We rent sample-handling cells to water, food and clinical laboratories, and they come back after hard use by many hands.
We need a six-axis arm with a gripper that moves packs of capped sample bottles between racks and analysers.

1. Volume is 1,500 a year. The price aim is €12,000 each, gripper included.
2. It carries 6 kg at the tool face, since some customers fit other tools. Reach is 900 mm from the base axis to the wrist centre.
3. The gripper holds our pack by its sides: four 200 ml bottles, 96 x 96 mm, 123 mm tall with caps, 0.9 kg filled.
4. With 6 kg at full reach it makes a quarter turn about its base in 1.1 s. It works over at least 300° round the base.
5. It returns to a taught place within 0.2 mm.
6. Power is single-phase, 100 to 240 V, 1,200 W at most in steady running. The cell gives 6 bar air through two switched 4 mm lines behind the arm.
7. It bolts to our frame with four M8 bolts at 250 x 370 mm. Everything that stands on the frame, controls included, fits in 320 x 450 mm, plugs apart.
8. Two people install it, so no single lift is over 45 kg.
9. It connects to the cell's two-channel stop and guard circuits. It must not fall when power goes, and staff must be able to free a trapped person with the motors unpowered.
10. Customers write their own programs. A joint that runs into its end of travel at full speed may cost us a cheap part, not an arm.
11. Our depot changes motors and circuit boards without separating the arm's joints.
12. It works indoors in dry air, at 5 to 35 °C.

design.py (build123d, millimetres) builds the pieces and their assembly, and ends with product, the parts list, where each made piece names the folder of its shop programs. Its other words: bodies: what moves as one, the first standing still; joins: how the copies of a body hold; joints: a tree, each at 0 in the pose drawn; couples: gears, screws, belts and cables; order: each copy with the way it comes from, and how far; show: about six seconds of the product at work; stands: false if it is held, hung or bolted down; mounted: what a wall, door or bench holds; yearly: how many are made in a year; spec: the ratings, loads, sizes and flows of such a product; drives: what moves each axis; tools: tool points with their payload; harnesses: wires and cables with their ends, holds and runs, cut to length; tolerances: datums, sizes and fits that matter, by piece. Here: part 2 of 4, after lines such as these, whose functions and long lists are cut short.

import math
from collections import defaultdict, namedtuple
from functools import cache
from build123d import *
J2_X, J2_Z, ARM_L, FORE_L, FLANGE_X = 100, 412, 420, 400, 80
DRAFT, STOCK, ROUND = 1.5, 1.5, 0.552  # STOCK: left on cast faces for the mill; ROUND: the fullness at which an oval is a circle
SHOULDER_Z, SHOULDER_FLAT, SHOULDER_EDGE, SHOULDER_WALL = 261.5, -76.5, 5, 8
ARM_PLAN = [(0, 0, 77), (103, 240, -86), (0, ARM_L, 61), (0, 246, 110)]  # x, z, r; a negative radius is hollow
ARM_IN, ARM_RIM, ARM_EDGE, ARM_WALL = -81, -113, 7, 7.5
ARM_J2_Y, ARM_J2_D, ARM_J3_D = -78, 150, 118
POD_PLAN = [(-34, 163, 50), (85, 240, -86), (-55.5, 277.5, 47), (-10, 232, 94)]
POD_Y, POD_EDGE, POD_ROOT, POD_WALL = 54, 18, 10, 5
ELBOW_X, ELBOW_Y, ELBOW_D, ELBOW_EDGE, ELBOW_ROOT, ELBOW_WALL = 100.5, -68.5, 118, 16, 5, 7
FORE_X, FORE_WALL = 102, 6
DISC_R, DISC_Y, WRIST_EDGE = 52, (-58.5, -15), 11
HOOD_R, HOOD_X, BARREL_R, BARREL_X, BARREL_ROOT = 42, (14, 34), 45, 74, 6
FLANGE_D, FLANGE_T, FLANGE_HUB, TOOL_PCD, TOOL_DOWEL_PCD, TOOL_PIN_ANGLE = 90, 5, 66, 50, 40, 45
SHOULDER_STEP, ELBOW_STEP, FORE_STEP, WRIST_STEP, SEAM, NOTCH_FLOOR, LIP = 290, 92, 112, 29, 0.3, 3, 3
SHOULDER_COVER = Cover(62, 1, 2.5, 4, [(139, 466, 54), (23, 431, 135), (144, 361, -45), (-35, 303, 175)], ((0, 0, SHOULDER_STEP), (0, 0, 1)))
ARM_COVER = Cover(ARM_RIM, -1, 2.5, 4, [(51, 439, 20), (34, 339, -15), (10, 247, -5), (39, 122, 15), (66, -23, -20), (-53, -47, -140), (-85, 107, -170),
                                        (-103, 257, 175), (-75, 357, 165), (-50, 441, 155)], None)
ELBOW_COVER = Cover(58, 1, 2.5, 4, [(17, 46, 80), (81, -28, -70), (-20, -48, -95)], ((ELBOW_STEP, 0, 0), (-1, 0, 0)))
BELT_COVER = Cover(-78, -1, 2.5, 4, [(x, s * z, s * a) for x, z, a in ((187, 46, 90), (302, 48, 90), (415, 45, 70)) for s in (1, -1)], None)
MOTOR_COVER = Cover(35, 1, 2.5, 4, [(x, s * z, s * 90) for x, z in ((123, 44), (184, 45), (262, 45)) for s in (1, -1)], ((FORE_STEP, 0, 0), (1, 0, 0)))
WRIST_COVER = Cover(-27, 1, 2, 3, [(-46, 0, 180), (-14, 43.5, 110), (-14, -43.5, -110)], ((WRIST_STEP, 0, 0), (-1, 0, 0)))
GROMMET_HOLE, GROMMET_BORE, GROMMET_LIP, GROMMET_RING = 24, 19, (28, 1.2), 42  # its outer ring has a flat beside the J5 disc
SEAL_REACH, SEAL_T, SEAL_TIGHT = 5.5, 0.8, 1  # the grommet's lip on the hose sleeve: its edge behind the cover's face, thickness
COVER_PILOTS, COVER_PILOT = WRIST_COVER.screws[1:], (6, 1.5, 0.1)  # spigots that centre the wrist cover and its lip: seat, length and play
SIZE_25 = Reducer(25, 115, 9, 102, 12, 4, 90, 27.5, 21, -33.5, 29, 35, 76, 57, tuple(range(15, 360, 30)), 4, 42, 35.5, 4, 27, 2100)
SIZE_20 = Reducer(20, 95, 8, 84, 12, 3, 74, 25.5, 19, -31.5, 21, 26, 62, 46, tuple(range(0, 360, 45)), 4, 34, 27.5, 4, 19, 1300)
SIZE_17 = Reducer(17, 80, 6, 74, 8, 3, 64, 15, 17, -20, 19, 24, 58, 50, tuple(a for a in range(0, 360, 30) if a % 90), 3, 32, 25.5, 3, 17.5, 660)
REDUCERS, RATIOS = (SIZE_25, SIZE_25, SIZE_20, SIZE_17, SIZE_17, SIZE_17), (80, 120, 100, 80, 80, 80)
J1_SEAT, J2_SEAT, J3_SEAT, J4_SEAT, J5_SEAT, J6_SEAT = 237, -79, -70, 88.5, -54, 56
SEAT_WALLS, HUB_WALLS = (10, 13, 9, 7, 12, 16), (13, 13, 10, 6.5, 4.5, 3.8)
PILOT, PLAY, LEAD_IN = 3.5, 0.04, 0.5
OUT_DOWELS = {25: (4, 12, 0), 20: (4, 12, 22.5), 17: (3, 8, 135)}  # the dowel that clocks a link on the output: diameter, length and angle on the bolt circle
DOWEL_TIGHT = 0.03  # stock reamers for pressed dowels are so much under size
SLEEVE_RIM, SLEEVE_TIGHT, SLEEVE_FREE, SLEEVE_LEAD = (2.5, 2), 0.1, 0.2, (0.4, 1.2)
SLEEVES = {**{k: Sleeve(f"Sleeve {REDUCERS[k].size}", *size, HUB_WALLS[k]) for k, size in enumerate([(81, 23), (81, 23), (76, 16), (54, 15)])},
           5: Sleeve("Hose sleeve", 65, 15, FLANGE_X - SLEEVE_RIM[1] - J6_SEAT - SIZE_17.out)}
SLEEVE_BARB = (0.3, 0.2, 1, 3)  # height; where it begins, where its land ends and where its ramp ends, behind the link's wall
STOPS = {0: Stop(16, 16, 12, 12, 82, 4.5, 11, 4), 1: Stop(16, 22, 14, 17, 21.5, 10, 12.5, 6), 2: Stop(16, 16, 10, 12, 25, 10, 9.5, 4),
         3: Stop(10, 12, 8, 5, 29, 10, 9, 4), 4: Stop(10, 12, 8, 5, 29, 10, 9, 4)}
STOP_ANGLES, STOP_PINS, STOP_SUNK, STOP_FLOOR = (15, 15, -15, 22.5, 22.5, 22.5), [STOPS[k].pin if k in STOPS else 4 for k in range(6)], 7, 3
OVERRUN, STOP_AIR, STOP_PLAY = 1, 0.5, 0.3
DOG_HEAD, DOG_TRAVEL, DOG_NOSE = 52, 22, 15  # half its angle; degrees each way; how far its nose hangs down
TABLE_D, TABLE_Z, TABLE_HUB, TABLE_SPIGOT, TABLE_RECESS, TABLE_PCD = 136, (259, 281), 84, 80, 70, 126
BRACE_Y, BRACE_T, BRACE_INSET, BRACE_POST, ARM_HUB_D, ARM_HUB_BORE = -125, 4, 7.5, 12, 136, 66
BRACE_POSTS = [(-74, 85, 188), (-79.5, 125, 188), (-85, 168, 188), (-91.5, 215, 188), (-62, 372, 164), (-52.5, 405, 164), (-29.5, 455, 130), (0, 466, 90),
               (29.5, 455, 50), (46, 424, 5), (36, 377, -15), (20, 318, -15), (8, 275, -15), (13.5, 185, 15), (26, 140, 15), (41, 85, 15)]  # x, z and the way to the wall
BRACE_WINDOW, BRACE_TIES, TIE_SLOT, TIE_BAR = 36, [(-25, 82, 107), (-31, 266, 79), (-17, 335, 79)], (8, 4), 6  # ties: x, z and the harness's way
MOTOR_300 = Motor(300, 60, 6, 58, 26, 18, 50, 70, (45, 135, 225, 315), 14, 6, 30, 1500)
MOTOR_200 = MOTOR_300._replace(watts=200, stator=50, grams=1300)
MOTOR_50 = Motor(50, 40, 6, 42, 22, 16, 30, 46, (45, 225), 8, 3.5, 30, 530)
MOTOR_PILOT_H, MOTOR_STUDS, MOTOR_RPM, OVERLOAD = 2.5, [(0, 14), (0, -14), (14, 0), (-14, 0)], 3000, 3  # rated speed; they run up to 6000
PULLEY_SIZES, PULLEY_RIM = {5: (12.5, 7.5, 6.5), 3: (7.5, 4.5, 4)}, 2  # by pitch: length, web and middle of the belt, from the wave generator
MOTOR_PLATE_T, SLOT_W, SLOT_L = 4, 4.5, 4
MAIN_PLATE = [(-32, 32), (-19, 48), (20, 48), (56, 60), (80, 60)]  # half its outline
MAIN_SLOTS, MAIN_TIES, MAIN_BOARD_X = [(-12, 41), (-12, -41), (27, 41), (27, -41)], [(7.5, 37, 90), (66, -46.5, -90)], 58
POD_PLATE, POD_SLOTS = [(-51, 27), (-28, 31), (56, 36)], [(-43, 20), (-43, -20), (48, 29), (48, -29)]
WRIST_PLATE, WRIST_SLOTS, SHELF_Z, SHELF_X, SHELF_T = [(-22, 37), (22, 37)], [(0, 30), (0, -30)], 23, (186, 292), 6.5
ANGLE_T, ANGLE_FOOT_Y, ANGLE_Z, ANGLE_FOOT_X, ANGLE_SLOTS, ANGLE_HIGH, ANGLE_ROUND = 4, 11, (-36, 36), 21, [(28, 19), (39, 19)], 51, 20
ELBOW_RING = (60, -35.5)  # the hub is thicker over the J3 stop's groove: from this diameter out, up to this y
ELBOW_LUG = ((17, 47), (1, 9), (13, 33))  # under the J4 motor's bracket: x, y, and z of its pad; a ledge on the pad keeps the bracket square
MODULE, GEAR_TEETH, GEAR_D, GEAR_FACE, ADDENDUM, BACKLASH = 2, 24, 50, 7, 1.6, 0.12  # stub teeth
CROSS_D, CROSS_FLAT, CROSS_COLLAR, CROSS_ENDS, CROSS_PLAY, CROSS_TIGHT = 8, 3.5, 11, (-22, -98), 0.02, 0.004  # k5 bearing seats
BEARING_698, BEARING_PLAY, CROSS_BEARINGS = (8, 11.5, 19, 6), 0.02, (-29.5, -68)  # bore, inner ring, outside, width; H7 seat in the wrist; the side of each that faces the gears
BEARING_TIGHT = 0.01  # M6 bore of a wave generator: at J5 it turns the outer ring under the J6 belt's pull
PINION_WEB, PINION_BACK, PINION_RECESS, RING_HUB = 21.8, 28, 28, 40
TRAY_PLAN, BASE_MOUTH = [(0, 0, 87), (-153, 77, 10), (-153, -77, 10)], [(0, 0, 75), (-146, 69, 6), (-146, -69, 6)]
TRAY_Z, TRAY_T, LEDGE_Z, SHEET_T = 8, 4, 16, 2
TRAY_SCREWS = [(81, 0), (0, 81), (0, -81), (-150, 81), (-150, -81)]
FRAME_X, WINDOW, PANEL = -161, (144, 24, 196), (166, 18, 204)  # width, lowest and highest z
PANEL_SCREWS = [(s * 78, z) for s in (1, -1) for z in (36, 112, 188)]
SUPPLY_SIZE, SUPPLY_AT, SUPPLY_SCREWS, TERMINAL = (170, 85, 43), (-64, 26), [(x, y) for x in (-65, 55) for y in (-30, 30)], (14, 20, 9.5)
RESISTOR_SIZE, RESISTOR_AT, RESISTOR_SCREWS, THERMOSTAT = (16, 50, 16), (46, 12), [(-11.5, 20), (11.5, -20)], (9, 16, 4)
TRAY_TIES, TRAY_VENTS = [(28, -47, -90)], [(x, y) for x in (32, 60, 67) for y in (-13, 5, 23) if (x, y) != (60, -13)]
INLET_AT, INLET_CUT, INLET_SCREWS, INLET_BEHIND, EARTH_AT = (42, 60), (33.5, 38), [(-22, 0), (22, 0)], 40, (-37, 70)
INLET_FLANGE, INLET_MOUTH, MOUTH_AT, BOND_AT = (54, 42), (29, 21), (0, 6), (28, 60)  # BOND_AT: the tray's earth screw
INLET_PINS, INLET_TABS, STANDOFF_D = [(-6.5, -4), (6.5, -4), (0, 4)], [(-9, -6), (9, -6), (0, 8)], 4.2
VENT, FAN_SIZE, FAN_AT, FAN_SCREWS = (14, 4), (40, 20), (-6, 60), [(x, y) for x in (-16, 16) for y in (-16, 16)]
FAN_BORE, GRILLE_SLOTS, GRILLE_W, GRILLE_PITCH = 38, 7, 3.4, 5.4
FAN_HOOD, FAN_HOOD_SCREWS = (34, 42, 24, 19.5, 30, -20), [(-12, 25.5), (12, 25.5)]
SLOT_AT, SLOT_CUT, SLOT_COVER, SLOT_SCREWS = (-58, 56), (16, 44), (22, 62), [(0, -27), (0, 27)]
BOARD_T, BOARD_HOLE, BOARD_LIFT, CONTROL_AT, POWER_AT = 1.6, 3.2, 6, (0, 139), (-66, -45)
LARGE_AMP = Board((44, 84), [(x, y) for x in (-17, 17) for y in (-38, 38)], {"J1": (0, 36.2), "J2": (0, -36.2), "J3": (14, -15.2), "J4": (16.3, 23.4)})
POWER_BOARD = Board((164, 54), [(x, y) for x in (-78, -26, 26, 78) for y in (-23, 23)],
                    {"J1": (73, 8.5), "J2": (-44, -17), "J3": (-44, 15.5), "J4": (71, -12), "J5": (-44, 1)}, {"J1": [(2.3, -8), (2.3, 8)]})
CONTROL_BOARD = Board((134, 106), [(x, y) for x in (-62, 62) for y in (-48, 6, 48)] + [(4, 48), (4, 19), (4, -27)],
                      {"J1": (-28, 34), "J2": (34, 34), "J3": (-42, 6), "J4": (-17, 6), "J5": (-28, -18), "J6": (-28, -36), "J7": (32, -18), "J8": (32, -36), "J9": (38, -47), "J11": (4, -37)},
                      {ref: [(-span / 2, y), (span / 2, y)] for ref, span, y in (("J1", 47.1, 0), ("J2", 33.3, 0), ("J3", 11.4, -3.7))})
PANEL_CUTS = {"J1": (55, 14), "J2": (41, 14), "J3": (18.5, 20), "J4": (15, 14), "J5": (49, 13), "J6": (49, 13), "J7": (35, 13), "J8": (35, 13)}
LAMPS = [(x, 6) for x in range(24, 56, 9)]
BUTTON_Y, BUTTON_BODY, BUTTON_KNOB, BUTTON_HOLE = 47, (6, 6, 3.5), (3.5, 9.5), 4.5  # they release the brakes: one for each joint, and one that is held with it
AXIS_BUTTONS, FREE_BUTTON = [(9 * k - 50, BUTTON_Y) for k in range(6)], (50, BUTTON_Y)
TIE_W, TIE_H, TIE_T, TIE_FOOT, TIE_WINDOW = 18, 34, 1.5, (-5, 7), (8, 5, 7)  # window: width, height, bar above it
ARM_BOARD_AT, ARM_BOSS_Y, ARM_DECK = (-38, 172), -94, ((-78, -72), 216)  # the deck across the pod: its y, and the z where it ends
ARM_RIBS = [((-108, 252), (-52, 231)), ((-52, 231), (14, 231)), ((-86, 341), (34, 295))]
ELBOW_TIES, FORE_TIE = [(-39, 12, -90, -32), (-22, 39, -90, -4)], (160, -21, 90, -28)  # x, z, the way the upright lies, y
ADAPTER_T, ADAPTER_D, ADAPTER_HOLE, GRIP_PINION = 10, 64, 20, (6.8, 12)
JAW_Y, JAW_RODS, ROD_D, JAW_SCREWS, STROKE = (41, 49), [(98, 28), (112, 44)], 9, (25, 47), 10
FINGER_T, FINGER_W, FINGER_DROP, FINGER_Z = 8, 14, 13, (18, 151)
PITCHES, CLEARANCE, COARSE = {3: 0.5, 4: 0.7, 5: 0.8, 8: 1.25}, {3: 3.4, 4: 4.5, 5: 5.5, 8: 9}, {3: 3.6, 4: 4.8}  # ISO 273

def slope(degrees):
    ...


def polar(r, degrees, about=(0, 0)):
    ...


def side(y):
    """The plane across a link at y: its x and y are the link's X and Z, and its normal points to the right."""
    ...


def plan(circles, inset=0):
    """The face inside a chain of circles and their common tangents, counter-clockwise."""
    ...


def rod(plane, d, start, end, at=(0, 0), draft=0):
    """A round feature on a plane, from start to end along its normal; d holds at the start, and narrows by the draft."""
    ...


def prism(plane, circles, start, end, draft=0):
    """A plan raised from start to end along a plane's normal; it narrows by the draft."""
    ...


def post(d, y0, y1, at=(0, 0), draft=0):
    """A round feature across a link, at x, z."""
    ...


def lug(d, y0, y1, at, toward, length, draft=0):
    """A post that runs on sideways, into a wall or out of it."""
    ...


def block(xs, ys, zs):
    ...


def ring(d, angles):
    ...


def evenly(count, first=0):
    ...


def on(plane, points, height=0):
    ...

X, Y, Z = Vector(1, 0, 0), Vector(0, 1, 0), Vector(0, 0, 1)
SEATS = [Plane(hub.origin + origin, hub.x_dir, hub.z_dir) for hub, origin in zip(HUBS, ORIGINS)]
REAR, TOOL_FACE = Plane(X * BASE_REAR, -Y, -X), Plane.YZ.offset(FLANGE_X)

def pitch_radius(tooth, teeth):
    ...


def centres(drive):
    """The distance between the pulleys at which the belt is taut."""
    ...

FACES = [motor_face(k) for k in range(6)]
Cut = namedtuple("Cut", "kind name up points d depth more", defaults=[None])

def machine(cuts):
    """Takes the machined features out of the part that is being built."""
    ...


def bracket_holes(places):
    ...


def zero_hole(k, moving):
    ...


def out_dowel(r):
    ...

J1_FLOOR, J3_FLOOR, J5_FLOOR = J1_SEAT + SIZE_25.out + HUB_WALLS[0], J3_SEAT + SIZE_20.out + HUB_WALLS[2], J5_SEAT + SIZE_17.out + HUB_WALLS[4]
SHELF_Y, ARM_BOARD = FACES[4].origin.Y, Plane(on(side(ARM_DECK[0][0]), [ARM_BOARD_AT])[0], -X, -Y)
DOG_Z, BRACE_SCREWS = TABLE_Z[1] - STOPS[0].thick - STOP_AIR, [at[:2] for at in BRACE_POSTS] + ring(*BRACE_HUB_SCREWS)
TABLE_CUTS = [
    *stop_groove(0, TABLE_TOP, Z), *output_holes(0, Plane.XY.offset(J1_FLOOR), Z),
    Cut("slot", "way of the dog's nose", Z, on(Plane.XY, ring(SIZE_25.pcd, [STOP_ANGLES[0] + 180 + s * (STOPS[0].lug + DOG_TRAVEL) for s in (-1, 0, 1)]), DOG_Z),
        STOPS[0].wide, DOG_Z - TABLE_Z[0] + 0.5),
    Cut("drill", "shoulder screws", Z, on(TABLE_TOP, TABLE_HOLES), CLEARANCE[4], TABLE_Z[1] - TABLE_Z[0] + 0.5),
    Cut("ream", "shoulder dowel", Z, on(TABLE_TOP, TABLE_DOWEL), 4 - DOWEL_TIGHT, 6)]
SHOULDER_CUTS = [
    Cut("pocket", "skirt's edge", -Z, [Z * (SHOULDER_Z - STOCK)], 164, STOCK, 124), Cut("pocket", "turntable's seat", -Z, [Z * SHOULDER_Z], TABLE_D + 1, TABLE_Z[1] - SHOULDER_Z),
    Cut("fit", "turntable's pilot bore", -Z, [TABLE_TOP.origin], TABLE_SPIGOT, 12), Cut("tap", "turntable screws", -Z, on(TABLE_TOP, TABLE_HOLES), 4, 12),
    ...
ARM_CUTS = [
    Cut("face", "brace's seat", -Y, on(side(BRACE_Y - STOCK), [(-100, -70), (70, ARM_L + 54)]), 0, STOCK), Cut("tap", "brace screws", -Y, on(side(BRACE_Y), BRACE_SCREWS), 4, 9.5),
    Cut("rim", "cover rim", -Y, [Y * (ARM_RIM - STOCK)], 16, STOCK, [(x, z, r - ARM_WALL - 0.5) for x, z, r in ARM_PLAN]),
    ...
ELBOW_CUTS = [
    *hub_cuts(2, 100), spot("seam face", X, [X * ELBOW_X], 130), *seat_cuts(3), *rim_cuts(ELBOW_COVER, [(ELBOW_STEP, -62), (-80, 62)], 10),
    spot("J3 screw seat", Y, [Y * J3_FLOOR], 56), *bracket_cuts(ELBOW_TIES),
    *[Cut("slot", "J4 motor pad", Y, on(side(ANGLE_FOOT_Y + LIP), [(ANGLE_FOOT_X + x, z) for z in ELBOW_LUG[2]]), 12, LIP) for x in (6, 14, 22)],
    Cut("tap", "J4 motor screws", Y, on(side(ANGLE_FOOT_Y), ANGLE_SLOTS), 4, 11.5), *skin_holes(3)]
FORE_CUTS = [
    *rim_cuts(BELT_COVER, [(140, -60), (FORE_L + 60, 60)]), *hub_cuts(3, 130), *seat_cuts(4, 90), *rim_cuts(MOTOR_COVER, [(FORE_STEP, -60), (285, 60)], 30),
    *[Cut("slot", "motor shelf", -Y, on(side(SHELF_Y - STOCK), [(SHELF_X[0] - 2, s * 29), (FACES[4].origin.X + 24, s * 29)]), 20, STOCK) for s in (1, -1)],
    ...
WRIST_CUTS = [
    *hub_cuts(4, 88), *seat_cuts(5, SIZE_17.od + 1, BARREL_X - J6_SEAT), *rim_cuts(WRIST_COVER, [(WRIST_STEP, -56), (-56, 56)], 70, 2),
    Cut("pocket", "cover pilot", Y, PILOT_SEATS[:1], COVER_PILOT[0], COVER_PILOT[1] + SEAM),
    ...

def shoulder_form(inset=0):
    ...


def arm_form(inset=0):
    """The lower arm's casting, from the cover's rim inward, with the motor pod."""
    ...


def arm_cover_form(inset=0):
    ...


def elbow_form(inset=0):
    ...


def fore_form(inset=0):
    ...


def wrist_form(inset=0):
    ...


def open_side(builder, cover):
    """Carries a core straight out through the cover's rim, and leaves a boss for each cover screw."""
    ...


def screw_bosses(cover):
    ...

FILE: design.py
@cache
def shoulder_outside():
    with BuildPart() as outside:
        add(shoulder_form())
        fillet(outside.faces().filter_by(Plane.XZ)[0].edges(), SHOULDER_EDGE)
        add(post(ARM_J2_D, SHOULDER_FLAT + SHOULDER_WALL, SHOULDER_FLAT, (J2_X, J2_Z), 2))
        extrude(outside.faces().sort_by(Axis.Z)[0], STOCK)
        add(rod(SEATS[1], SIZE_25.od + 1, STOCK, -10, draft=-2))
        add(block((-100, 200), (SHOULDER_COVER.rim + STOCK, 100), (SHOULDER_STEP + STOCK, 520)), mode=Mode.SUBTRACT)
    return outside.part


@cache
def shoulder_core():
    with BuildPart() as core:
        add(shoulder_form(SHOULDER_WALL))
        split(bisect_by=Plane.XY.offset(SHOULDER_STEP + STOCK))
        open_side(core, SHOULDER_COVER)
        add([rod(FACES[1], 11, MOTOR_PLATE_T - STOCK, 50, at, -1) for at in MAIN_SLOTS], mode=Mode.SUBTRACT)
        add(rod(SEATS[1], SIZE_25.od + 1, 0, -SEAT_WALLS[1]), mode=Mode.SUBTRACT)
        add(rod(SEATS[1], SIZE_25.body - 2 * STOCK, -20, STOCK))
        add(rod(Plane.XY, TABLE_SPIGOT - 2 * STOCK, SHOULDER_Z, SHOULDER_STEP + 5))
        add(rod(Plane.XY, TABLE_D + 1 - 2 * STOCK, SHOULDER_Z - STOCK, TABLE_Z[1] - STOCK))
    return core.part


def make_shoulder():
    with BuildPart() as shoulder:
        add(shoulder_outside())
        add(shoulder_core(), mode=Mode.SUBTRACT)
        machine(SHOULDER_CUTS)
    return shoulder.part


def brace_seats():
    """The J2 hub and the posts rise over the cover's rim."""
    with BuildPart() as seats:
        with BuildSketch(side(ARM_RIM - STOCK)):
            Circle(ARM_HUB_D / 2)
            Circle(ARM_HUB_BORE / 2 + 1, mode=Mode.SUBTRACT)
            with Locations(*[at[:2] for at in ARM_COVER.screws]):
                Circle(9, mode=Mode.SUBTRACT)
            with Locations(*[at[:2] for at in BRACE_POSTS]):
                Circle(BRACE_POST / 2)
        extrude(amount=ARM_RIM - BRACE_Y)
    return seats.part


@cache
def arm_outside():
    with BuildPart() as outside:
        add(arm_form())
        root = side(ARM_IN) * plan(POD_PLAN).outer_wire()
        fillet(outside.edges().filter_by(lambda e: all(root.distance_to(e @ t) < 3 for t in (0, 0.5, 1))), POD_ROOT)
        add(post(ARM_J2_D, ARM_IN - 9, ARM_J2_Y, draft=2))
        add(post(ARM_J3_D + 1, ARM_IN - 9, J3_SEAT + STOCK, (0, ARM_L), 2))
        add(brace_seats())
        add(post(ARM_J2_D - 2 * ARM_WALL, ARM_J2_Y, J2_SEAT - SIZE_25.out + PILOT + STOCK, draft=2), mode=Mode.SUBTRACT)
    return outside.part


@cache
def arm_core():
    floor, boss = ARM_IN - 1, ARM_BOSS_Y - STOCK
    with BuildPart() as core:
        add(arm_form(ARM_WALL))
        add(post(ARM_J2_D - 2, ARM_RIM - 5, floor), mode=Mode.SUBTRACT)
        add(rod(SEATS[2], ARM_J3_D - 2 * ARM_WALL - 4, -30, -SEAT_WALLS[2]))
        add(rod(SEATS[2], SIZE_20.body - 2 * STOCK, -20, STOCK))
        with BuildSketch(FACES[2]):  # the motor's flange slides here
            RectangleRounded(MOTOR_200.side + SLOT_L + 2, MOTOR_200.side + 2, 5)
        extrude(amount=-MOTOR_200.flange - 1)
        screw_bosses(ARM_COVER)
        add([prism(side(0), [(*a, 2.5), (*b, 2.5)], -floor - 4, -ARM_BOSS_Y - 3) for a, b in ARM_RIBS], mode=Mode.SUBTRACT)
        add([post(13, boss, floor + 2, (p.X, p.Z)) for p in on(FACES[2], POD_SLOTS)], mode=Mode.SUBTRACT)
        add([lug(BRACE_POST + 1, ARM_RIM - 5, floor, (x, z), toward, 9) for x, z, toward in BRACE_POSTS], mode=Mode.SUBTRACT)
        add(block((-110, 30), (ARM_DECK[0][0] - STOCK, ARM_DECK[0][1]), (100, ARM_DECK[1])), mode=Mode.SUBTRACT)
    return core.part


def make_lower_arm():
    with BuildPart() as arm:
        add(arm_outside())
        add(arm_core(), mode=Mode.SUBTRACT)
        machine(ARM_CUTS)
    return arm.part


@cache
def elbow_outside():
    with BuildPart() as outside:
        add(elbow_form())
        extrude(outside.faces().sort_by(Axis.X)[-1], STOCK)
        hub = add(post(ELBOW_D, ELBOW_Y, 0)).faces().filter_by(GeomType.CYLINDER)[0]
        fillet(outside.edges().filter_by(GeomType.BSPLINE).filter_by(lambda e: hub.distance_to(e @ 0.5) < 0.01), ELBOW_ROOT)
        add(block((-120, ELBOW_STEP - STOCK), (ELBOW_COVER.rim + STOCK, 120), (-70, 70)), mode=Mode.SUBTRACT)
    return outside.part


@cache
def elbow_core():
    with BuildPart() as core:
        add(elbow_form(ELBOW_WALL))
        split(bisect_by=SEATS[3].offset(-SEAT_WALLS[3]), keep=Keep.BOTTOM)
        open_side(core, ELBOW_COVER)
        add(post(ELBOW_D - 1, ELBOW_Y, J3_FLOOR + STOCK), mode=Mode.SUBTRACT)
        add(post(ELBOW_D - 2 * ELBOW_WALL - 1, J3_FLOOR + STOCK, 0))
        add(post(ELBOW_D - 1, J3_FLOOR, ELBOW_RING[1]) - post(ELBOW_RING[0], J3_FLOOR, 0), mode=Mode.SUBTRACT)
        add([lug(12, y - 9, y + STOCK, (x - 5, z), 0, 10) for x, z, _, y in ELBOW_TIES], mode=Mode.SUBTRACT)
        x, z, _, y = ELBOW_TIES[1]
        add(block((x - 8, x + 8), (y - 8, y - 1), (z, 70)), mode=Mode.SUBTRACT)
        xs, ys, zs = ELBOW_LUG
        add(block(xs, ys, (zs[0], 70)) + block(xs, (ys[1], ANGLE_FOOT_Y + LIP), zs) - post(SIZE_20.out_pcd + 11, 0, ELBOW_COVER.rim), mode=Mode.SUBTRACT)
        add(post(ELBOW_D - 2 * ELBOW_WALL - 1, ELBOW_Y, J3_SEAT + SIZE_20.out - PILOT - STOCK))
        add(post(SIZE_20.out_d - 2 * STOCK, ELBOW_Y, J3_SEAT + SIZE_20.out - STOCK))
        add(post(SIZE_20.sleeve - 2 * STOCK, ELBOW_Y, 0))
        add(rod(SEATS[3], ELBOW_D - 2 * ELBOW_WALL - 1, STOCK, ELBOW_X + STOCK - J4_SEAT))
        add(rod(SEATS[3], SIZE_17.body - 2 * STOCK, -20, 5))
    return core.part


def make_elbow():
    with BuildPart() as elbow:
        add(elbow_outside())
        add(elbow_core(), mode=Mode.SUBTRACT)
        machine(ELBOW_CUTS)
    return elbow.part


@cache
def fore_outside():
    with BuildPart() as outside:
        add(fore_form())
        extrude(outside.faces().sort_by(Axis.X)[0], STOCK)
        split(bisect_by=side(BELT_COVER.rim - STOCK), keep=Keep.BOTTOM)
        add(block((FORE_STEP + STOCK, 320), (MOTOR_COVER.rim + STOCK, 90), (-70, 70)), mode=Mode.SUBTRACT)
        add(rod(SEATS[4], SIZE_17.od + 3, STOCK, -8, draft=-3))
    return outside.part


@cache
def fore_core():
    with BuildPart() as core:
        add(fore_form(FORE_WALL))
        split(bisect_by=Plane.YZ.offset(FORE_STEP + STOCK))
        open_side(core, BELT_COVER)
        open_side(core, MOTOR_COVER)
        add([block(SHELF_X, (SHELF_Y - STOCK, SHELF_Y + SHELF_T), (s * SHELF_Z, s * 60)) for s in (1, -1)], mode=Mode.SUBTRACT)
        add(lug(TIE_W, FORE_TIE[3] - 1, FORE_TIE[3] - 7, FORE_TIE[:2], -90, 40), mode=Mode.SUBTRACT)
        add(lug(8, FORE_TIE[3] + STOCK, FORE_TIE[3] - 2, (FORE_TIE[0] - 4.5, FORE_TIE[1]), 0, 9), mode=Mode.SUBTRACT)
        add(rod(SEATS[4], SIZE_17.body - 2 * STOCK, -15, STOCK))
        add(rod(Plane.YZ, SIZE_17.sleeve - 2 * STOCK, FORE_X - STOCK, FORE_STEP + 5))
    return core.part


def make_forearm():
    with BuildPart() as forearm:
        add(fore_outside())
        add(fore_core(), mode=Mode.SUBTRACT)
        machine(FORE_CUTS)
    return forearm.part


@cache
def wrist_outside():
    with BuildPart() as outside:
        add(wrist_form())
        barrel = add(rod(Plane.YZ, 2 * BARREL_R, BARREL_X, WRIST_STEP + 1, draft=5)).faces().filter_by(GeomType.CONE)[0]
        fillet(outside.edges().filter_by(GeomType.BSPLINE).filter_by(lambda e: barrel.distance_to(e @ 0.5) < 0.01), BARREL_ROOT)
        add(block((-60, WRIST_STEP - STOCK), (WRIST_COVER.rim + STOCK, 60), (-60, 60)), mode=Mode.SUBTRACT)
    return outside.part


@cache
def wrist_core():
    with BuildPart() as core:
        add(post(2 * DISC_R - 11, DISC_Y[0], J5_SEAT + SIZE_17.out - PILOT - STOCK, draft=2))
        add(rod(SEATS[5], SIZE_17.od + 1 - 2 * STOCK, STOCK, BARREL_X - J6_SEAT))
        add(rod(Plane.YZ, SIZE_17.body - 2 * STOCK, WRIST_STEP - STOCK, BARREL_X))
    return core.part


def make_wrist():
    with BuildPart() as wrist:
        add(wrist_outside())
        add(wrist_core(), mode=Mode.SUBTRACT)
        machine(WRIST_CUTS)
    return wrist.part


# ---------------------------------------------------------------- covers, cut from the links' forms
def cover_end(cover):
    at, way = map(Vector, cover.end)
    return Plane(at + way * 2.5 * SEAM + Y * cover.rim, z_dir=way + Y * cover.way * slope(0.6))


def notches(cover, wall=0):
    """The recess of each screw, open to the outside; with a wall, the boss round it."""
    floor = cover.rim + cover.way * (-1 if wall else NOTCH_FLOOR)
    return [lug(2 * cover.m + 1.5 + 2 * wall, floor, cover.rim + cover.way * 50, (x, z), toward, 20, -DRAFT) for x, z, toward in cover.screws]


def cover_holes(cover):
    return [post(COARSE[cover.m], cover.rim, cover.rim + cover.way * NOTCH_FLOOR, at[:2]) for at in cover.screws]


def cover_outside(form, cover):
    with BuildPart() as outside:
        add(form())
        split(bisect_by=side(cover.rim), keep=Keep.BOTTOM if cover.way > 0 else Keep.TOP)
        if cover.end:
            split(bisect_by=cover_end(cover))
        add(notches(cover), mode=Mode.SUBTRACT)
    return outside.part


def cover_inside(form, cover):
    with BuildPart() as inside:
        add(form(cover.wall))
        split(bisect_by=side(cover.rim - cover.way * 0.5), keep=Keep.BOTTOM if cover.way > 0 else Keep.TOP)
        add(notches(cover, 2), mode=Mode.SUBTRACT)
    return inside.part


def shell_of(form, cover):
    with BuildPart() as shell:
        add(cover_outside(form, cover))
        add(cover_inside(form, cover), mode=Mode.SUBTRACT)
        add(cover_holes(cover), mode=Mode.SUBTRACT)
    return shell.part


def make_shoulder_cover():
    return shell_of(shoulder_form, SHOULDER_COVER)


def make_arm_cover():
    return shell_of(arm_cover_form, ARM_COVER)


def make_elbow_cover():
    return shell_of(elbow_form, ELBOW_COVER)


def make_belt_cover():
    return shell_of(fore_form, BELT_COVER)


def make_motor_cover():
    return shell_of(fore_form, MOTOR_COVER)


def cover_pilots():
    (seat, length, play), rim = COVER_PILOT, WRIST_COVER.rim
    return [post(seat - play, rim, rim - length, at[:2], 1) - post(COARSE[WRIST_COVER.m], rim, rim - length, at[:2]) for at in COVER_PILOTS]


def make_wrist_cover():
    with BuildPart() as cover:
        add(shell_of(wrist_form, WRIST_COVER))
        add(cover_pilots())
        add(rod(Plane.YZ, GROMMET_HOLE, HOOD_X[0] - 1, HOOD_X[0] + WRIST_COVER.wall + 1), mode=Mode.SUBTRACT)
    return cover.part


# ---------------------------------------------------------------- strain wave reducers, bought
def turned(points, mode=Mode.ADD):
    """Revolves a half section of r, z about Z, in the part that is being built."""
    revolve(Face(Wire.make_polygon([(r, 0, z) for r, z in points])), Axis.Z, mode=mode)


def drilled(points, d, start, end, plane=Plane.XY):
    add([rod(plane, d, start, end, at[:2]) for at in points], mode=Mode.SUBTRACT)


def hoop(inner, outer, z0, z1):
    return [(inner, z0), (outer, z0), (outer, z1), (inner, z1)]


def race(r):
    """Radius and height of the crossed rollers' track, and half its diagonal."""
    return r.out_d / 2, (r.out - 8.5) / 2, r.size / 6


def spline_radius(r):
    return r.size * 25.4 / 20


def make_reducer_housing(k):
    r = REDUCERS[k]
    (track, z, vee), body, top, floor = race(r), (r.body - PLAY) / 2, r.out - 6.5, r.ball - r.depth
    with BuildPart() as housing:
        turned([(r.shaft / 2 + r.ball, -r.depth), (body - 0.8, -r.depth), (body, 0.8 - r.depth), (body, -5), (body - 1.15, -5), (body - 1.15, -3), (body, -3), (body, 0),
                (r.od / 2, 0), (r.od / 2, r.flange), (body, r.flange), (body, top), (track + 1.5, top), (track + 1.5, top - 2), (track + 0.1, top - 2),
                (track + 0.1, z + vee - 0.1), (track + vee, z), (track + 0.1, z - vee + 0.1), (track + 0.1, -0.3), (spline_radius(r) + 0.1, -0.3),
                (spline_radius(r) + 0.1, floor), (r.shaft / 2 + r.ball, floor)])
        drilled(ring(r.pcd, evenly(r.screws)), CLEARANCE[r.m], 0, r.flange)
        drilled(ring(r.pcd, [STOP_ANGLES[k]]), STOP_PINS[k] + PLAY, 0, r.flange)
    return housing.part


def make_reducer_output(r):
    (track, z, vee), bore, pilot = race(r), r.shaft / 2 + 0.5, (r.out_d - PLAY) / 2
    with BuildPart() as output:
        turned([(r.shaft / 2 + r.ball, 0), (pilot, 0), (pilot, z - vee), (track - vee, z), (pilot, z + vee), (pilot, r.out - 0.5), (pilot - 0.5, r.out),
                (bore, r.out), (bore, r.ball), (r.shaft / 2 + r.ball, r.ball)])
        drilled(ring(r.out_pcd, r.out_angles), r.out_m, r.out, r.out - 2 * r.out_m - 1)
        d, length, _ = OUT_DOWELS[r.size]
        drilled(out_dowel(r), d, r.out, r.out - length / 2 - 0.5)
    return output.part


def make_crossed_rollers(r):
    track, z, vee = race(r)
    d = vee * math.sqrt(2) - 0.2
    with BuildPart() as rollers:
        turned(hoop(track - 0.4, track + 0.4, z - 0.4, z + 0.4))
        add([Rot(0, 0, a) * Pos(track, 0, z) * Rot(0, 45 * (-1) ** k, 0) * rod(Plane.XY, d, -d / 2, d / 2) for k, a in enumerate(evenly(32))])
    return rollers.part


def make_flexspline(r):
    cup, hub, low = spline_radius(r), r.shaft / 2 + r.ball + 0.5, r.ball + 0.5 - r.depth
    with BuildPart() as flexspline:
        turned([(hub, 0), (hub, -1.5), (cup - 0.6, -0.6), (cup - 0.6, low), (cup, low), (cup, 0)])
    return flexspline.part

def make_wave_generator(r):
    cam, low, shaft, pilot = spline_radius(r) - 0.7, r.ball + 1 - r.depth, (r.shaft - PLAY) / 2, (r.in_d - PLAY) / 2
    bore = (r.bore - BEARING_TIGHT * (r is SIZE_17)) / 2
    with BuildPart() as generator:
        turned([(bore, r.inn + LEAD_IN), (bore + LEAD_IN, r.inn), (pilot - 0.4, r.inn), (pilot, r.inn + 0.4), (pilot, -r.depth - 0.2), (shaft, -r.depth - 0.2), (shaft, low), (cam, low),
                (cam, low + r.size / 3), (shaft, low + r.size / 3), (shaft, r.out - 1.5), (bore, r.out - 1.5)])
        drilled(ring(r.in_pcd, evenly(6)), 3, r.inn, -r.depth - 0.7)
    return generator.part


def make_input_bearing(r):
    with BuildPart() as bearing:
        turned(hoop(r.shaft / 2, r.shaft / 2 + r.ball, 0, r.ball))
    return bearing.part


def make_lip_seal(r):
    inner, top = r.out_d / 2, r.out - 6.5
    with BuildPart() as seal:
        turned([(inner, top), (inner, top - 0.5), (inner + 0.9, top - 0.8), (inner + 0.9, top - 2), (inner + 1.5, top - 2), (inner + 1.5, top)])
    return seal.part


def make_o_ring(r):
    with BuildPart() as o_ring:
        Torus((r.body - 1) / 2, 0.75)
    return o_ring.part


# ---------------------------------------------------------------- hard stops, turntable and cable sleeves
def sector(d, wide, start, end):
    """A strip along a circle, between two radial ends."""
    inner, outer = (ring(d + s * wide, (start, (start + end) / 2, end)) for s in (-1, 1))
    return Face(Wire([Edge.make_three_point_arc(*outer), Edge.make_line(outer[2], inner[2]), Edge.make_three_point_arc(*inner[::-1]), Edge.make_line(inner[0], outer[0])]))


def lug_flanks(k, cutter, top, depth):
    """Two straight cuts leave a lug on +x, with flanks that point at the joint's axis."""
    r = REDUCERS[k].pcd / 2
    return [Cut("slot", "flank of the lug", Z, [Vector(x, s * cutter / 2, top).rotate(Axis.Z, s * STOPS[k].lug) for x in (r - 10, r + 10)], cutter, depth) for s in (-1, 1)]


def stop_plan(k):
    """A stop block lies on the reducer's flange, over the dowel and under the two screws beside it."""
    r, wide = REDUCERS[k], STOPS[k].block
    with BuildSketch() as outline:
        SlotArc(Edge.make_three_point_arc(*ring(r.body + 2 * STOP_AIR + wide, [s * 180 / r.screws for s in (-1, 0, 1)])), wide)
    return outline.sketch.face()


def stop_height(k):
    r = REDUCERS[k]
    return (r.out - PILOT + STOPS[k].thick if k else TABLE_Z[0] - J1_SEAT - STOP_AIR) - r.flange


def stop_cuts(k):
    r, top = REDUCERS[k], stop_height(k)
    screws = on(Plane.XY, ring(r.pcd, (-180 / r.screws, 180 / r.screws)), STOP_FLOOR + r.m)
    return [*lug_flanks(k, 16, top, top - screws[0].Z), Cut("pocket", "screw heads", Z, screws, 2 * r.m, r.m),
            Cut("drill", "screws", Z, screws, CLEARANCE[r.m], screws[0].Z + 0.5), Cut("ream", "dowel", Z, [(r.pcd / 2, 0, top)], STOP_PINS[k], top + 0.5)]


def make_stop_block(k):
    with BuildPart() as stop:
        extrude(stop_plan(k), stop_height(k), dir=Z)
        machine(stop_cuts(k))
    return stop.part


def buffer_flat(k):
    """It is struck on +x; its round end is glued into the end of the bay."""
    stop, d = STOPS[k], REDUCERS[k].pcd
    with BuildSketch() as flat:
        SlotArc(Edge.make_three_point_arc(*ring(d, (0, stop.arc / 2, stop.arc))), stop.bay - STOP_PLAY)
        add(sector(d, stop.buffer, 0, 2 * stop.arc), mode=Mode.INTERSECT)
    return flat.sketch


def make_buffer(k):
    with BuildPart() as buffer:
        extrude(buffer_flat(k), STOPS[k].thick, dir=Z)
    return buffer.part


DOG_PLAN, DOG_H = sector(SIZE_25.pcd, STOPS[0].wide - STOP_PLAY, -DOG_HEAD, DOG_HEAD), STOPS[0].thick + DOG_NOSE
DOG_CUTS = [*lug_flanks(0, 16, DOG_H, DOG_NOSE),
            *[Cut("slot", "beside the nose", Z, on(Plane.XY, ring(SIZE_25.pcd, (s * DOG_HEAD, s * 35, s * 15)), DOG_H), 16, DOG_NOSE) for s in (-1, 1)]]


def make_stop_dog():
    """It is drawn with its nose up."""
    with BuildPart() as dog:
        extrude(DOG_PLAN, DOG_H, dir=Z)
        machine(DOG_CUTS)
    return dog.part


def table_profile():
    """Hub and pilot from below; spigot and recess from above."""
    r, (low, high), seat, spigot = TABLE_D / 2, TABLE_Z, J1_SEAT + SIZE_25.out, (TABLE_SPIGOT - PLAY) / 2
    pilot, bore = SIZE_25.out_d / 2, SIZE_25.sleeve / 2
    return ([(TABLE_HUB / 2, seat - PILOT), (TABLE_HUB / 2, low), (r - 0.5, low), (r, low + 0.5)],
            [(pilot + LEAD_IN, seat - PILOT), (pilot, seat - PILOT + LEAD_IN), (pilot, seat), (bore, seat), (bore, J1_FLOOR)],
            [(spigot - LEAD_IN, high + PILOT), (spigot, high + PILOT - LEAD_IN), (spigot, high), (r - 0.5, high), (r, high - 0.5)],
            [(TABLE_RECESS / 2, high + PILOT), (TABLE_RECESS / 2, J1_FLOOR)])


def make_turntable():
    hub, pilot, spigot, recess = table_profile()
    with BuildPart() as table:
        turned(hub + spigot[::-1] + recess + pilot[::-1])
        machine(TABLE_CUTS)
    return table.part


def sleeve_profile(k):
    """The outside of a cable sleeve from its free end to its rim. It is pressed into the link, and its barb springs out behind the wall."""
    d, (_, length, _, wall) = REDUCERS[k].sleeve, SLEEVES[k]
    tight, rim, free, barb = (d + SLEEVE_TIGHT) / 2, (d + SLEEVE_RIM[0]) / 2, (d - SLEEVE_FREE) / 2, d / 2 + SLEEVE_BARB[0]
    catch, land, ramp = (-wall - z for z in SLEEVE_BARB[1:])
    return [(free - SLEEVE_LEAD[0], -length), (free, SLEEVE_LEAD[1] - length), (free, ramp), (barb, land), (barb, catch), (tight, catch), (tight, 0), (rim, 0), (rim, SLEEVE_RIM[1])]


def make_sleeve(k):
    bore, length = SLEEVES[k].bore / 2, SLEEVES[k].length
    with BuildPart() as sleeve:
        turned(sleeve_profile(k) + [(bore + 1, SLEEVE_RIM[1]), (bore, SLEEVE_RIM[1] - 1), (bore, 0.4 - length), (bore + 0.4, -length)])
    return sleeve.part


# ---------------------------------------------------------------- servo motors, bought
def motor_section(m):
    with BuildSketch() as section:
        RectangleRounded(m.side, m.side, 4)
        with Locations(*ring(m.pcd + 10, evenly(4, 45))):  # room for the screws' heads and the key
            RectangleRounded(15, 15, 4, mode=Mode.SUBTRACT)
    return section.sketch


def motor_leads(m):
    """Where the power and the encoder leads come out, and which way."""
    ways = (X, X) if m.side > 40 else (Y, -Y)
    return [(way * (m.side / 2 + 2) - Z * back, way) for way, back in zip(ways, (m.stator - 8, m.stator + m.brake + m.encoder / 2))]


def make_stator(m):
    (at, way), seat = motor_leads(m)[0], m.shaft / 2 + m.side / 8
    with BuildPart() as stator:
        with BuildSketch():
            RectangleRounded(m.side, m.side, 4)
        extrude(amount=-m.flange)
        extrude(motor_section(m), -m.stator)
        add(rod(Plane.XY, m.pilot - PLAY, 0, MOTOR_PILOT_H))
        add(rod(Plane(at, z_dir=way), 10, -3, 0))
        turned([(0, MOTOR_PILOT_H), (m.shaft / 2 + 0.3, MOTOR_PILOT_H), (m.shaft / 2 + 0.3, 0), (seat, 0), (seat, -7), (m.side / 4 + 0.4, -7),
                (m.side / 4 + 0.4, 7 - m.stator), (seat, 7 - m.stator), (seat, -m.stator), (0, -m.stator)], Mode.SUBTRACT)
        drilled(ring(m.pcd, m.holes), CLEARANCE[4], 0, -m.flange)
    return stator.part


def make_rotor(m):
    shaft, disc = (m.shaft - PLAY / 2) / 2, -m.stator - m.brake + 4
    with BuildPart() as rotor:
        turned([(0, m.shaft_l), (shaft - 0.4, m.shaft_l), (shaft, m.shaft_l - 0.4), (shaft, -7.3), (m.side / 4, -7.3), (m.side / 4, 7.3 - m.stator), (shaft, 7.3 - m.stator),
                (shaft, disc + 2), (m.side / 3, disc + 2), (m.side / 3, disc), (3, disc), (3, disc - 8), (9, disc - 8), (9, disc - 9), (0, disc - 9)])
        add(block((m.flat, m.shaft), (-m.shaft, m.shaft), (3, m.shaft_l)), mode=Mode.SUBTRACT)
    return rotor.part


def make_motor_bearing(m):
    with BuildPart() as bearing:
        turned(hoop(m.shaft / 2 + PLAY / 4, m.shaft / 2 + m.side / 8, -7, 0))
    return bearing.part


def make_brake(m):
    end = -m.stator - m.brake
    with BuildPart() as brake:
        extrude(Plane.XY.offset(end) * motor_section(m), m.brake)
        drilled([(0, 0)], m.shaft + 2, end, -m.stator)
        drilled([(0, 0)], 2 * m.side / 3 + 1, end + 3.8, end + 6.2)
    return brake.part


def make_encoder(m):
    (at, way), start = motor_leads(m)[1], -m.stator - m.brake
    with BuildPart() as encoder:
        add(rod(Plane.XY, m.pcd - 9 if m.side < 60 else 50, start, start - m.encoder))
        chamfer(encoder.edges().group_by(Axis.Z)[0], 1)
        add(rod(Plane(at, z_dir=way), 10, -10, 0))
        drilled([(0, 0)], 20, start, start - 8)
        drilled(MOTOR_STUDS, 3, start - m.encoder, start - m.encoder + 7)
    return encoder.part


# ---------------------------------------------------------------- belts and pulleys
def make_belt(drive):
    """Round the motor's pulley at the origin and the driven pulley on +x; one tooth stands on +x."""
    # the teeth are drawn without their root fillets
    t, c = drive.tooth, centres(drive)
    r1, r2 = pitch_radius(t, drive.small), pitch_radius(t, drive.large)
    wrap = math.pi / 2 + math.asin((r2 - r1) / c)
    run = c * math.sin(wrap)
    loop = 2 * (r2 * wrap + run + r1 * (math.pi - wrap))

    def point(s, out):
        s %= loop
        hand, s = (1, s) if s < loop / 2 else (-1, loop - s)
        along = min(max(s - r2 * wrap, 0), run)
        x, r, a = (c, r2, min(s / r2, wrap)) if along < run else (0, r1, wrap + (s - r2 * wrap - run) / r1)
        along %= run
        return x + (r + out) * math.cos(a) - along * math.sin(a), hand * ((r + out) * math.sin(a) + along * math.cos(a))

    def outline(arcs):
        return Wire([e for a, b in zip(arcs, arcs[1:] + arcs[:1]) for e in (Edge.make_three_point_arc(*a), Edge.make_line(a[2], b[0]))])

    back = outline([[point(middle + s * half, t.back) for s in (-1, 0, 1)] for middle, half in ((0, r2 * wrap), (loop / 2, r1 * (math.pi - wrap)))])
    teeth = outline([[point(k * loop / drive.belt + s * t.half, -t.land - t.high * (s == 0)) for s in (-1, 0, 1)] for k in range(drive.belt)])
    with BuildPart() as belt:
        extrude(Face(back, [teeth]), t.width / 2, both=True)
    return belt.part


def tip_radius(t, teeth):
    return round(pitch_radius(t, teeth) - t.land, 2)


def groove_side(t, teeth, inset=0):
    """Half a groove on +x: its bottom, both ends of its flank, and the middle and end of its tip radius."""
    (root, flank, corner), tip = t.groove, tip_radius(t, teeth)
    centre, along, out = X * (tip - t.deep + root), Vector(*polar(1, flank)), Vector(*polar(1, flank + 90))
    foot = centre + out * (root + corner)
    about = foot + along * (math.sqrt((tip - corner) ** 2 - foot.dot(out) ** 2) - foot.dot(along))
    return [centre - X * (root - inset), centre + out * (root - inset),
            *[about + toward.normalized() * (corner + inset) for toward in (-out, about.normalized() - out, about)]]


def grooves(t, teeth, z0, z1):
    bottom, low, high, bend, tip = groove_side(t, teeth)
    with BuildSketch(mode=Mode.PRIVATE) as groove:
        with BuildLine():
            TangentArc(bottom, low, tangent=Y)
            Line(low, high)
            ThreePointArc(high, bend, tip)
            Polyline(tip, tip + X, X * (tip.X + 1))
            mirror(about=Plane.XZ)
        make_face()
    extrude([Pos(0, 0, z0) * Rot(0, 0, a) * groove.sketch.face() for a in evenly(teeth)], z1 - z0, dir=Z, mode=Mode.SUBTRACT)


def grub_height(t):
    return -t.face / 2 - t.rim - t.hub_l / 2


def make_motor_pulley(drive):
    t, tip, edge = drive.tooth, tip_radius(drive.tooth, drive.small), drive.tooth.face / 2
    bore, rim, end = drive.motor.shaft / 2, tip + t.land + t.back, edge + t.rim
    with BuildPart() as pulley:
        turned([(bore, -end - t.hub_l), (t.hub_d / 2, -end - t.hub_l), (t.hub_d / 2, -end), (rim, -end), (rim, -edge), (tip, -edge), (tip, edge), (rim, edge), (rim, end), (bore, end)])
        grooves(t, drive.small, -edge, edge)
        drilled([(0, grub_height(t))], t.grub[0], 0, t.hub_d, Plane.YZ)
    return pulley.part


def pulley_bores(r):
    """Radii of a reducer pulley's bore, the recess for its screws, and its pilot."""
    return r.bore / 2 + 0.25, r.in_pcd / 2 + 3.25, r.in_d / 2


def make_reducer_pulley(r, drive):
    t, tip, (length, web, _) = drive.tooth, tip_radius(drive.tooth, drive.large), PULLEY_SIZES[drive.tooth.pitch]
    bore, recess, pilot = pulley_bores(r)
    with BuildPart() as pulley:
        turned([(bore, 0), (bore, -web), (recess, -web), (recess, -length), (tip, -length), (tip, 0), (tip + 2, 0), (tip + 2, PULLEY_RIM),
                (pilot + 0.3, PULLEY_RIM), (pilot, PULLEY_RIM - 0.3), (pilot, 0)])
        grooves(t, drive.large, -length, 0)
        drilled(ring(r.in_pcd, evenly(6)), CLEARANCE[3], 0, -web)
    return pulley.part


# ---------------------------------------------------------------- wrist: cross shaft, mitre gears and tool flange
# The gears are a bought, ground pair, good for their 9.8 m/s; their curved teeth are drawn straight
# They run in 10 g of gear grease, shut in by sealed bearings, the cover's gasket and the grommet's lip on the hose sleeve.
def cone_point(height, share=1):
    """r, z of a mitre gear, so high over the pitch cone at the heel, and at that share of the way from the apex."""
    pitch, rise = MODULE * GEAR_TEETH / 2, height / math.sqrt(2)
    return (pitch + rise) * share, (pitch - rise) * share


def gear_rim():
    """The blank from the root at the toe, over the tips, to the back."""
    toe = 1 - GEAR_FACE / math.hypot(*cone_point(0))
    return [cone_point(-MODULE - 0.3, toe), cone_point(ADDENDUM, toe), cone_point(ADDENDUM, GEAR_D / 2 / cone_point(ADDENDUM)[0]), (GEAR_D / 2, PINION_BACK)]


def gap_flank():
    """One flank of a gap at the heel: an involute of 20 degrees on the back cone."""
    cone, points = math.hypot(*cone_point(0)), []
    for height in (-1, -0.6, -0.2, 0.2, 0.6, 1):
        pressure = [math.acos(min(1, cone * math.cos(math.radians(20)) / (cone + h * MODULE))) for h in (height, 0)]
        half = (math.pi * MODULE + 2 * BACKLASH) / (4 * cone) + sum(s * (math.tan(a) - a) for s, a in zip((1, -1), pressure))
        r, z = cone_point(height * MODULE)
        at = Vector(*polar(r, math.degrees(half * math.sqrt(2))), z)
        points.append(at * (cone / at.dot((X + Z).normalized())))
    return points


def tooth_gaps(first):
    def section(share):
        left, right = ([Vector(p.X, s * p.Y, p.Z) * share for p in gap_flank()] for s in (1, -1))
        return Wire([Edge.make_spline(left), Edge.make_line(left[-1], right[-1]), Edge.make_spline(right[::-1]), Edge.make_line(right[0], left[0])])

    gap = Solid.make_loft([section(0.7), section(1.2)], ruled=True)
    return [Rot(0, 0, a) * gap for a in evenly(GEAR_TEETH, first)]


def shaft_flat(z0, z1, play=0):
    return block((CROSS_FLAT + play, CROSS_D), (-CROSS_D, CROSS_D), (z0, z1))


def pinion_bore(z0, z1):
    return rod(Plane.XY, CROSS_D + PLAY, z0, z1) - shaft_flat(z0, z1, PLAY / 2)


PINION_HUB, RING_SEAT = -CROSS_BEARINGS[0], J6_SEAT + SIZE_17.inn
RING_WEB, RING_BORE = RING_SEAT - PULLEY_SIZES[3][1], SIZE_17.bore
RING_HOLES = Cut("drill", "screws", -Z, on(Plane.XY, ring(SIZE_17.in_pcd, evenly(6)), RING_WEB), 3.2, RING_SEAT - RING_WEB + 0.5)


def make_pinion():
    with BuildPart() as pinion:
        turned(gear_rim() + [(CROSS_COLLAR / 2, PINION_BACK), (CROSS_COLLAR / 2, PINION_HUB), (0, PINION_HUB), (0, PINION_WEB), (PINION_RECESS / 2, PINION_WEB)])
        add(tooth_gaps(180 / GEAR_TEETH), mode=Mode.SUBTRACT)
        add(pinion_bore(0, PINION_HUB), mode=Mode.SUBTRACT)
    return pinion.part


def make_ring_gear():
    rim, pilot, bore, end = gear_rim(), SIZE_17.in_d / 2, RING_BORE / 2, RING_SEAT + PULLEY_RIM
    with BuildPart() as gear:
        turned(rim + [(RING_HUB / 2, PINION_BACK), (RING_HUB / 2, end), (pilot, end), (pilot, RING_SEAT), (bore, RING_SEAT), (bore, RING_WEB), (pilot, RING_WEB), (pilot, rim[0][1])])
        add(tooth_gaps(0), mode=Mode.SUBTRACT)
        machine([RING_HOLES])
    return gear.part


CROSS_SEATS = [(-y, BEARING_698[3] - y) for y in CROSS_BEARINGS]


def cross_shaft_profile(stock=0):
    """From the pinion's end to the pulley's, with z to the robot's right; stock is left on the bearing seats."""
    r, seat, (start, end), ((a, b), (c, d)) = (CROSS_D - CROSS_PLAY) / 2, (CROSS_D + CROSS_TIGHT) / 2 + stock, (-y for y in CROSS_ENDS), CROSS_SEATS
    return [(r - 0.4, start), (r, start + 0.4), (r, a), (seat, a + 0.4), (seat, b), (CROSS_COLLAR / 2, b),
            (CROSS_COLLAR / 2, c), (seat, c), (seat, d - 0.4), (r, d), (r, end - 0.4), (r - 0.4, end)]


CROSS_FLATS = [(-CROSS_ENDS[0], -CROSS_BEARINGS[0] + 0.5), (-CROSS_ENDS[1] - 17, -CROSS_ENDS[1])]
CROSS_TAP = Cut("tap", "pinion screw", -Z, [Z * -CROSS_ENDS[0]], 4, 8)


def make_cross_shaft():
    profile = cross_shaft_profile()
    with BuildPart() as shaft:
        turned([(0, profile[0][1]), *profile, (0, profile[-1][1])])
        add([shaft_flat(*span) for span in CROSS_FLATS], mode=Mode.SUBTRACT)
        machine([CROSS_TAP])
    return shaft.part


def make_bearing_ring(k):
    with BuildPart() as bearing:
        turned(hoop(BEARING_698[k] / 2 + PLAY * k, BEARING_698[k + 1] / 2, 0, BEARING_698[3]))
    return bearing.part


FLANGE_SEAT = J6_SEAT + SIZE_17.out - FLANGE_X  # the flange is drawn from its tool face
TOOL_HOLES, TOOL_DOWELS = ring(TOOL_PCD, evenly(4)), {4: ring(TOOL_DOWEL_PCD, [TOOL_PIN_ANGLE]), 5: ring(TOOL_DOWEL_PCD, [TOOL_PIN_ANGLE + 180])}  # two sizes, so that a tool fits one way only
FLANGE_CUTS = [Cut("pocket", "screw heads", Z, on(Plane.XY, ring(SIZE_17.out_pcd, SIZE_17.out_angles)), 6, -FLANGE_SEAT - HUB_WALLS[5]),
               Cut("drill", "J6 output screws", Z, on(Plane.XY, ring(SIZE_17.out_pcd, SIZE_17.out_angles)), CLEARANCE[3], 1 - FLANGE_SEAT),
               Cut("tap", "tool screws", Z, on(Plane.XY, TOOL_HOLES), 5, 2 - FLANGE_SEAT),
               *[Cut("ream", "tool dowel", Z, on(Plane.XY, at), d - DOWEL_TIGHT, 1 - FLANGE_SEAT) for d, at in TOOL_DOWELS.items()],
               Cut("ream", "J6 output dowel", -Z, on(Plane.XY, out_dowel(SIZE_17), FLANGE_SEAT), OUT_DOWELS[17][0] - DOWEL_TIGHT, OUT_DOWELS[17][1] / 2 + 0.5),
               zero_hole(5, True)._replace(up=-Y, points=[TOOL_FACE.to_local_coords(zero_hole(5, True).points[0])])]


def flange_profile():
    """Rim and mouth from the tool face; hub and inside from the back."""
    r, hub, pilot, bore, back = FLANGE_D / 2, FLANGE_HUB / 2, SIZE_17.out_d / 2, SIZE_17.sleeve / 2, FLANGE_SEAT - PILOT
    mouth = bore + SLEEVE_RIM[0] / 2 + 0.1
    return ([(r - 1, 0), (r, -1), (r, 1 - FLANGE_T)], [(hub, back), (hub, -FLANGE_T), (r - 0.5, -FLANGE_T), (r, 0.5 - FLANGE_T)],
            [(pilot + LEAD_IN, back), (pilot, back + LEAD_IN), (pilot, FLANGE_SEAT), (bore, FLANGE_SEAT), (bore, -SLEEVE_RIM[1])], [(mouth, 0), (mouth, -SLEEVE_RIM[1])])


def make_flange():
    rim, hub, inside, mouth = flange_profile()
    with BuildPart() as flange:
        turned(rim + hub[::-1] + inside + mouth[::-1])
        machine(FLANGE_CUTS)
    return flange.part


def make_grommet():
    (lip, thick), wall, bore = GROMMET_LIP, WRIST_COVER.wall, GROMMET_BORE / 2
    edge = (SIZE_17.sleeve - SLEEVE_FREE - SEAL_TIGHT) / 2
    with BuildPart() as grommet:
        turned([(bore, -wall - thick), (lip / 2, -wall - thick), (lip / 2, 0), (GROMMET_RING / 2, 0), (GROMMET_RING / 2, thick), (bore, thick)])
        fillet(grommet.edges().filter_by(GeomType.CIRCLE).filter_by(lambda e: abs(e.center().Z) > 0.1), 1)
        split(bisect_by=side(-lip / 2 - SEAM), keep=Keep.BOTTOM)
        turned(hoop(GROMMET_HOLE / 2, lip, -wall, 0), Mode.SUBTRACT)
        turned([(bore, -wall), (edge, 0.3 - SEAL_REACH), (edge, -SEAL_REACH), (edge + SEAL_T, -SEAL_REACH), (bore + 1.5 * SEAL_T, -wall)])
    return grommet.part


def make_cover_gasket():
    """Formed in place. This bead fills the seam at the cover's end."""
    with BuildPart() as gasket:  # the film under the cover's rim is left out
        add(wrist_form(0.3))
        split(bisect_by=cover_end(WRIST_COVER), keep=Keep.BOTTOM)
        add(block((0, WRIST_STEP), (WRIST_COVER.rim, 60), (-60, 60)), mode=Mode.INTERSECT)
        add(wrist_form(WRIST_COVER.wall), mode=Mode.SUBTRACT)
    return gasket.part


# ---------------------------------------------------------------- sheet metal: each piece is its flat, with holes drilled and tapped after cutting
def plate_flat(half, slots, m):
    with BuildSketch() as flat:
        Polygon(*[(x, -y) for x, y in half], *half[::-1], align=None)
        fillet(flat.vertices(), 4)
        Circle(m.pilot / 2 + 0.15, mode=Mode.SUBTRACT)
        with Locations(*slots):
            SlotCenterToCenter(SLOT_L, SLOT_W, mode=Mode.SUBTRACT)
    return flat.sketch


def tray_flat():
    with BuildSketch() as flat:
        add(plan(TRAY_PLAN, 0.5))
        with Locations(*TRAY_SCREWS, *shifted(SUPPLY_SCREWS, SUPPLY_AT)):
            Circle(CLEARANCE[4] / 2, mode=Mode.SUBTRACT)
        with Locations(*TRAY_VENTS):
            SlotOverall(*VENT, rotation=90, mode=Mode.SUBTRACT)
    return flat.sketch


def brace_flat():
    with BuildSketch() as flat:
        add(plan(ARM_PLAN, BRACE_INSET))
        with Locations(*[at[:2] for at in ARM_COVER.screws]):
            Circle(9, mode=Mode.SUBTRACT)
        fillet(flat.vertices().filter_by(lambda v: any(abs(math.dist((v.X, v.Y), at[:2]) - 9) < 0.01 for at in ARM_COVER.screws)
                                         and plan(ARM_PLAN, BRACE_INSET).outer_wire().distance_to(v) < 0.01), 2)
        with Locations(*BRACE_SCREWS):
            Circle(CLEARANCE[4] / 2, mode=Mode.SUBTRACT)
        with Locations((0, 0), (0, ARM_L)):
            Circle(BRACE_WINDOW / 2, mode=Mode.SUBTRACT)
        with Locations(ARM_BOARD_AT):
            SlotCenterToCenter(LARGE_AMP.size[1] - 10, BRACE_WINDOW, rotation=90, mode=Mode.SUBTRACT)
        with Locations(*[Pos(x, z) * Rot(0, 0, a) for x, z, a in BRACE_TIES]), GridLocations(0, TIE_BAR + TIE_SLOT[1], 1, 2):
            SlotOverall(*TIE_SLOT, mode=Mode.SUBTRACT)
    return flat.sketch


def panel_flat():
    with BuildSketch() as flat:
        with Locations((0, (PANEL[1] + PANEL[2]) / 2)):
            RectangleRounded(PANEL[0], PANEL[2] - PANEL[1], 4)
        with Locations(*PANEL_SCREWS, EARTH_AT):
            Circle(CLEARANCE[4] / 2, mode=Mode.SUBTRACT)
        with Locations(*shifted([*AXIS_BUTTONS, FREE_BUTTON], CONTROL_AT)):
            Circle(BUTTON_HOLE / 2, mode=Mode.SUBTRACT)
        with Locations(*shifted(LAMPS, CONTROL_AT)):
            Circle(1.75, mode=Mode.SUBTRACT)
        for at, size in [(INLET_AT, INLET_CUT), (SLOT_AT, SLOT_CUT), *zip(shifted([CONTROL_BOARD.sockets[ref] for ref in PANEL_CUTS], CONTROL_AT), PANEL_CUTS.values())]:
            with Locations(at):
                RectangleRounded(*size, 1, mode=Mode.SUBTRACT)
        with Locations(*shifted(FAN_SCREWS, FAN_AT)):
            Circle(CLEARANCE[3] / 2, mode=Mode.SUBTRACT)
        for k in range(GRILLE_SLOTS):
            x = (k - GRILLE_SLOTS // 2) * GRILLE_PITCH
            with Locations((FAN_AT[0] + x, FAN_AT[1])):
                SlotOverall(round(math.sqrt(FAN_BORE ** 2 - 4 * x ** 2)), GRILLE_W, rotation=90, mode=Mode.SUBTRACT)
    return flat.sketch


def strip_flat(size, holes=()):
    with BuildSketch() as flat:
        RectangleRounded(*size, 2)
        for at in holes:
            with Locations(at):
                Circle(CLEARANCE[3] / 2, mode=Mode.SUBTRACT)
    return flat.sketch


def shifted(points, by):
    return [(p[0] + by[0], p[1] + by[1]) for p in points]


FINGER_AT = (FLANGE_X + ADAPTER_T + FINGER_DROP, sum(FINGER_Z) / 2)
# flat, thickness, and holes by diameter: 3 and 4 are tapped, STANDOFF_D takes a self-clinching standoff or nut
Sheet = namedtuple("Sheet", "flat t holes")
SHEETS = {
    "main plate": Sheet(lambda: plate_flat(MAIN_PLATE, MAIN_SLOTS, MOTOR_300), MOTOR_PLATE_T,
                        {4: ring(MOTOR_300.pcd, MOTOR_300.holes), 3: bracket_holes(MAIN_TIES), STANDOFF_D: shifted(LARGE_AMP.holes, (MAIN_BOARD_X, 0))}),
    "pod plate": Sheet(lambda: plate_flat(POD_PLATE, POD_SLOTS, MOTOR_200), MOTOR_PLATE_T, {4: ring(MOTOR_200.pcd, MOTOR_200.holes)}),
    "wrist plate": Sheet(lambda: plate_flat(WRIST_PLATE, WRIST_SLOTS, MOTOR_50), MOTOR_PLATE_T, {4: ring(MOTOR_50.pcd, MOTOR_50.holes)}),
    "tray": Sheet(tray_flat, TRAY_T, {3: shifted(RESISTOR_SCREWS, RESISTOR_AT) + bracket_holes(TRAY_TIES), 4: [BOND_AT], STANDOFF_D: shifted(POWER_BOARD.holes, POWER_AT)}),
    "rear panel": Sheet(panel_flat, SHEET_T, {STANDOFF_D: shifted(INLET_SCREWS, INLET_AT) + shifted(SLOT_SCREWS, SLOT_AT) + shifted(FAN_HOOD_SCREWS, FAN_AT) + shifted(CONTROL_BOARD.holes, CONTROL_AT)}),
    "slot cover": Sheet(lambda: strip_flat(SLOT_COVER, SLOT_SCREWS), TIE_T, {}),
    "arm brace": Sheet(brace_flat, BRACE_T, {}),
    "finger": Sheet(lambda: strip_flat((FINGER_Z[1] - FINGER_Z[0], FINGER_W)), FINGER_T, {CLEARANCE[4]: [(z - FINGER_AT[1], 0) for z in JAW_SCREWS]})}


def make_sheet(name):
    sheet = SHEETS[name]
    with BuildPart() as piece:
        extrude(sheet.flat(), sheet.t, dir=Z)
        for d, points in sheet.holes.items():
            drilled(points, d, 0, sheet.t)
    return piece.part


def bent(plane, corner, legs, t):
    """The section of a sheet bent square, with an inside radius of t: from its outer corner, legs along the plane's x and y."""
    (x, y), (a, b) = corner, legs
    dx, dy = math.copysign(t, a), math.copysign(t, b)
    with BuildSketch(plane) as section:
        Polygon((x, y), (x + a, y), (x + a, y + dy), (x + dx, y + dy), (x + dx, y + b), (x, y + b), align=None)
        fillet(section.vertices().sort_by_distance((x + dx, y + dy, 0))[0], t)
        fillet(section.vertices().sort_by_distance((x, y, 0))[0], 2 * t)
    return section.sketch
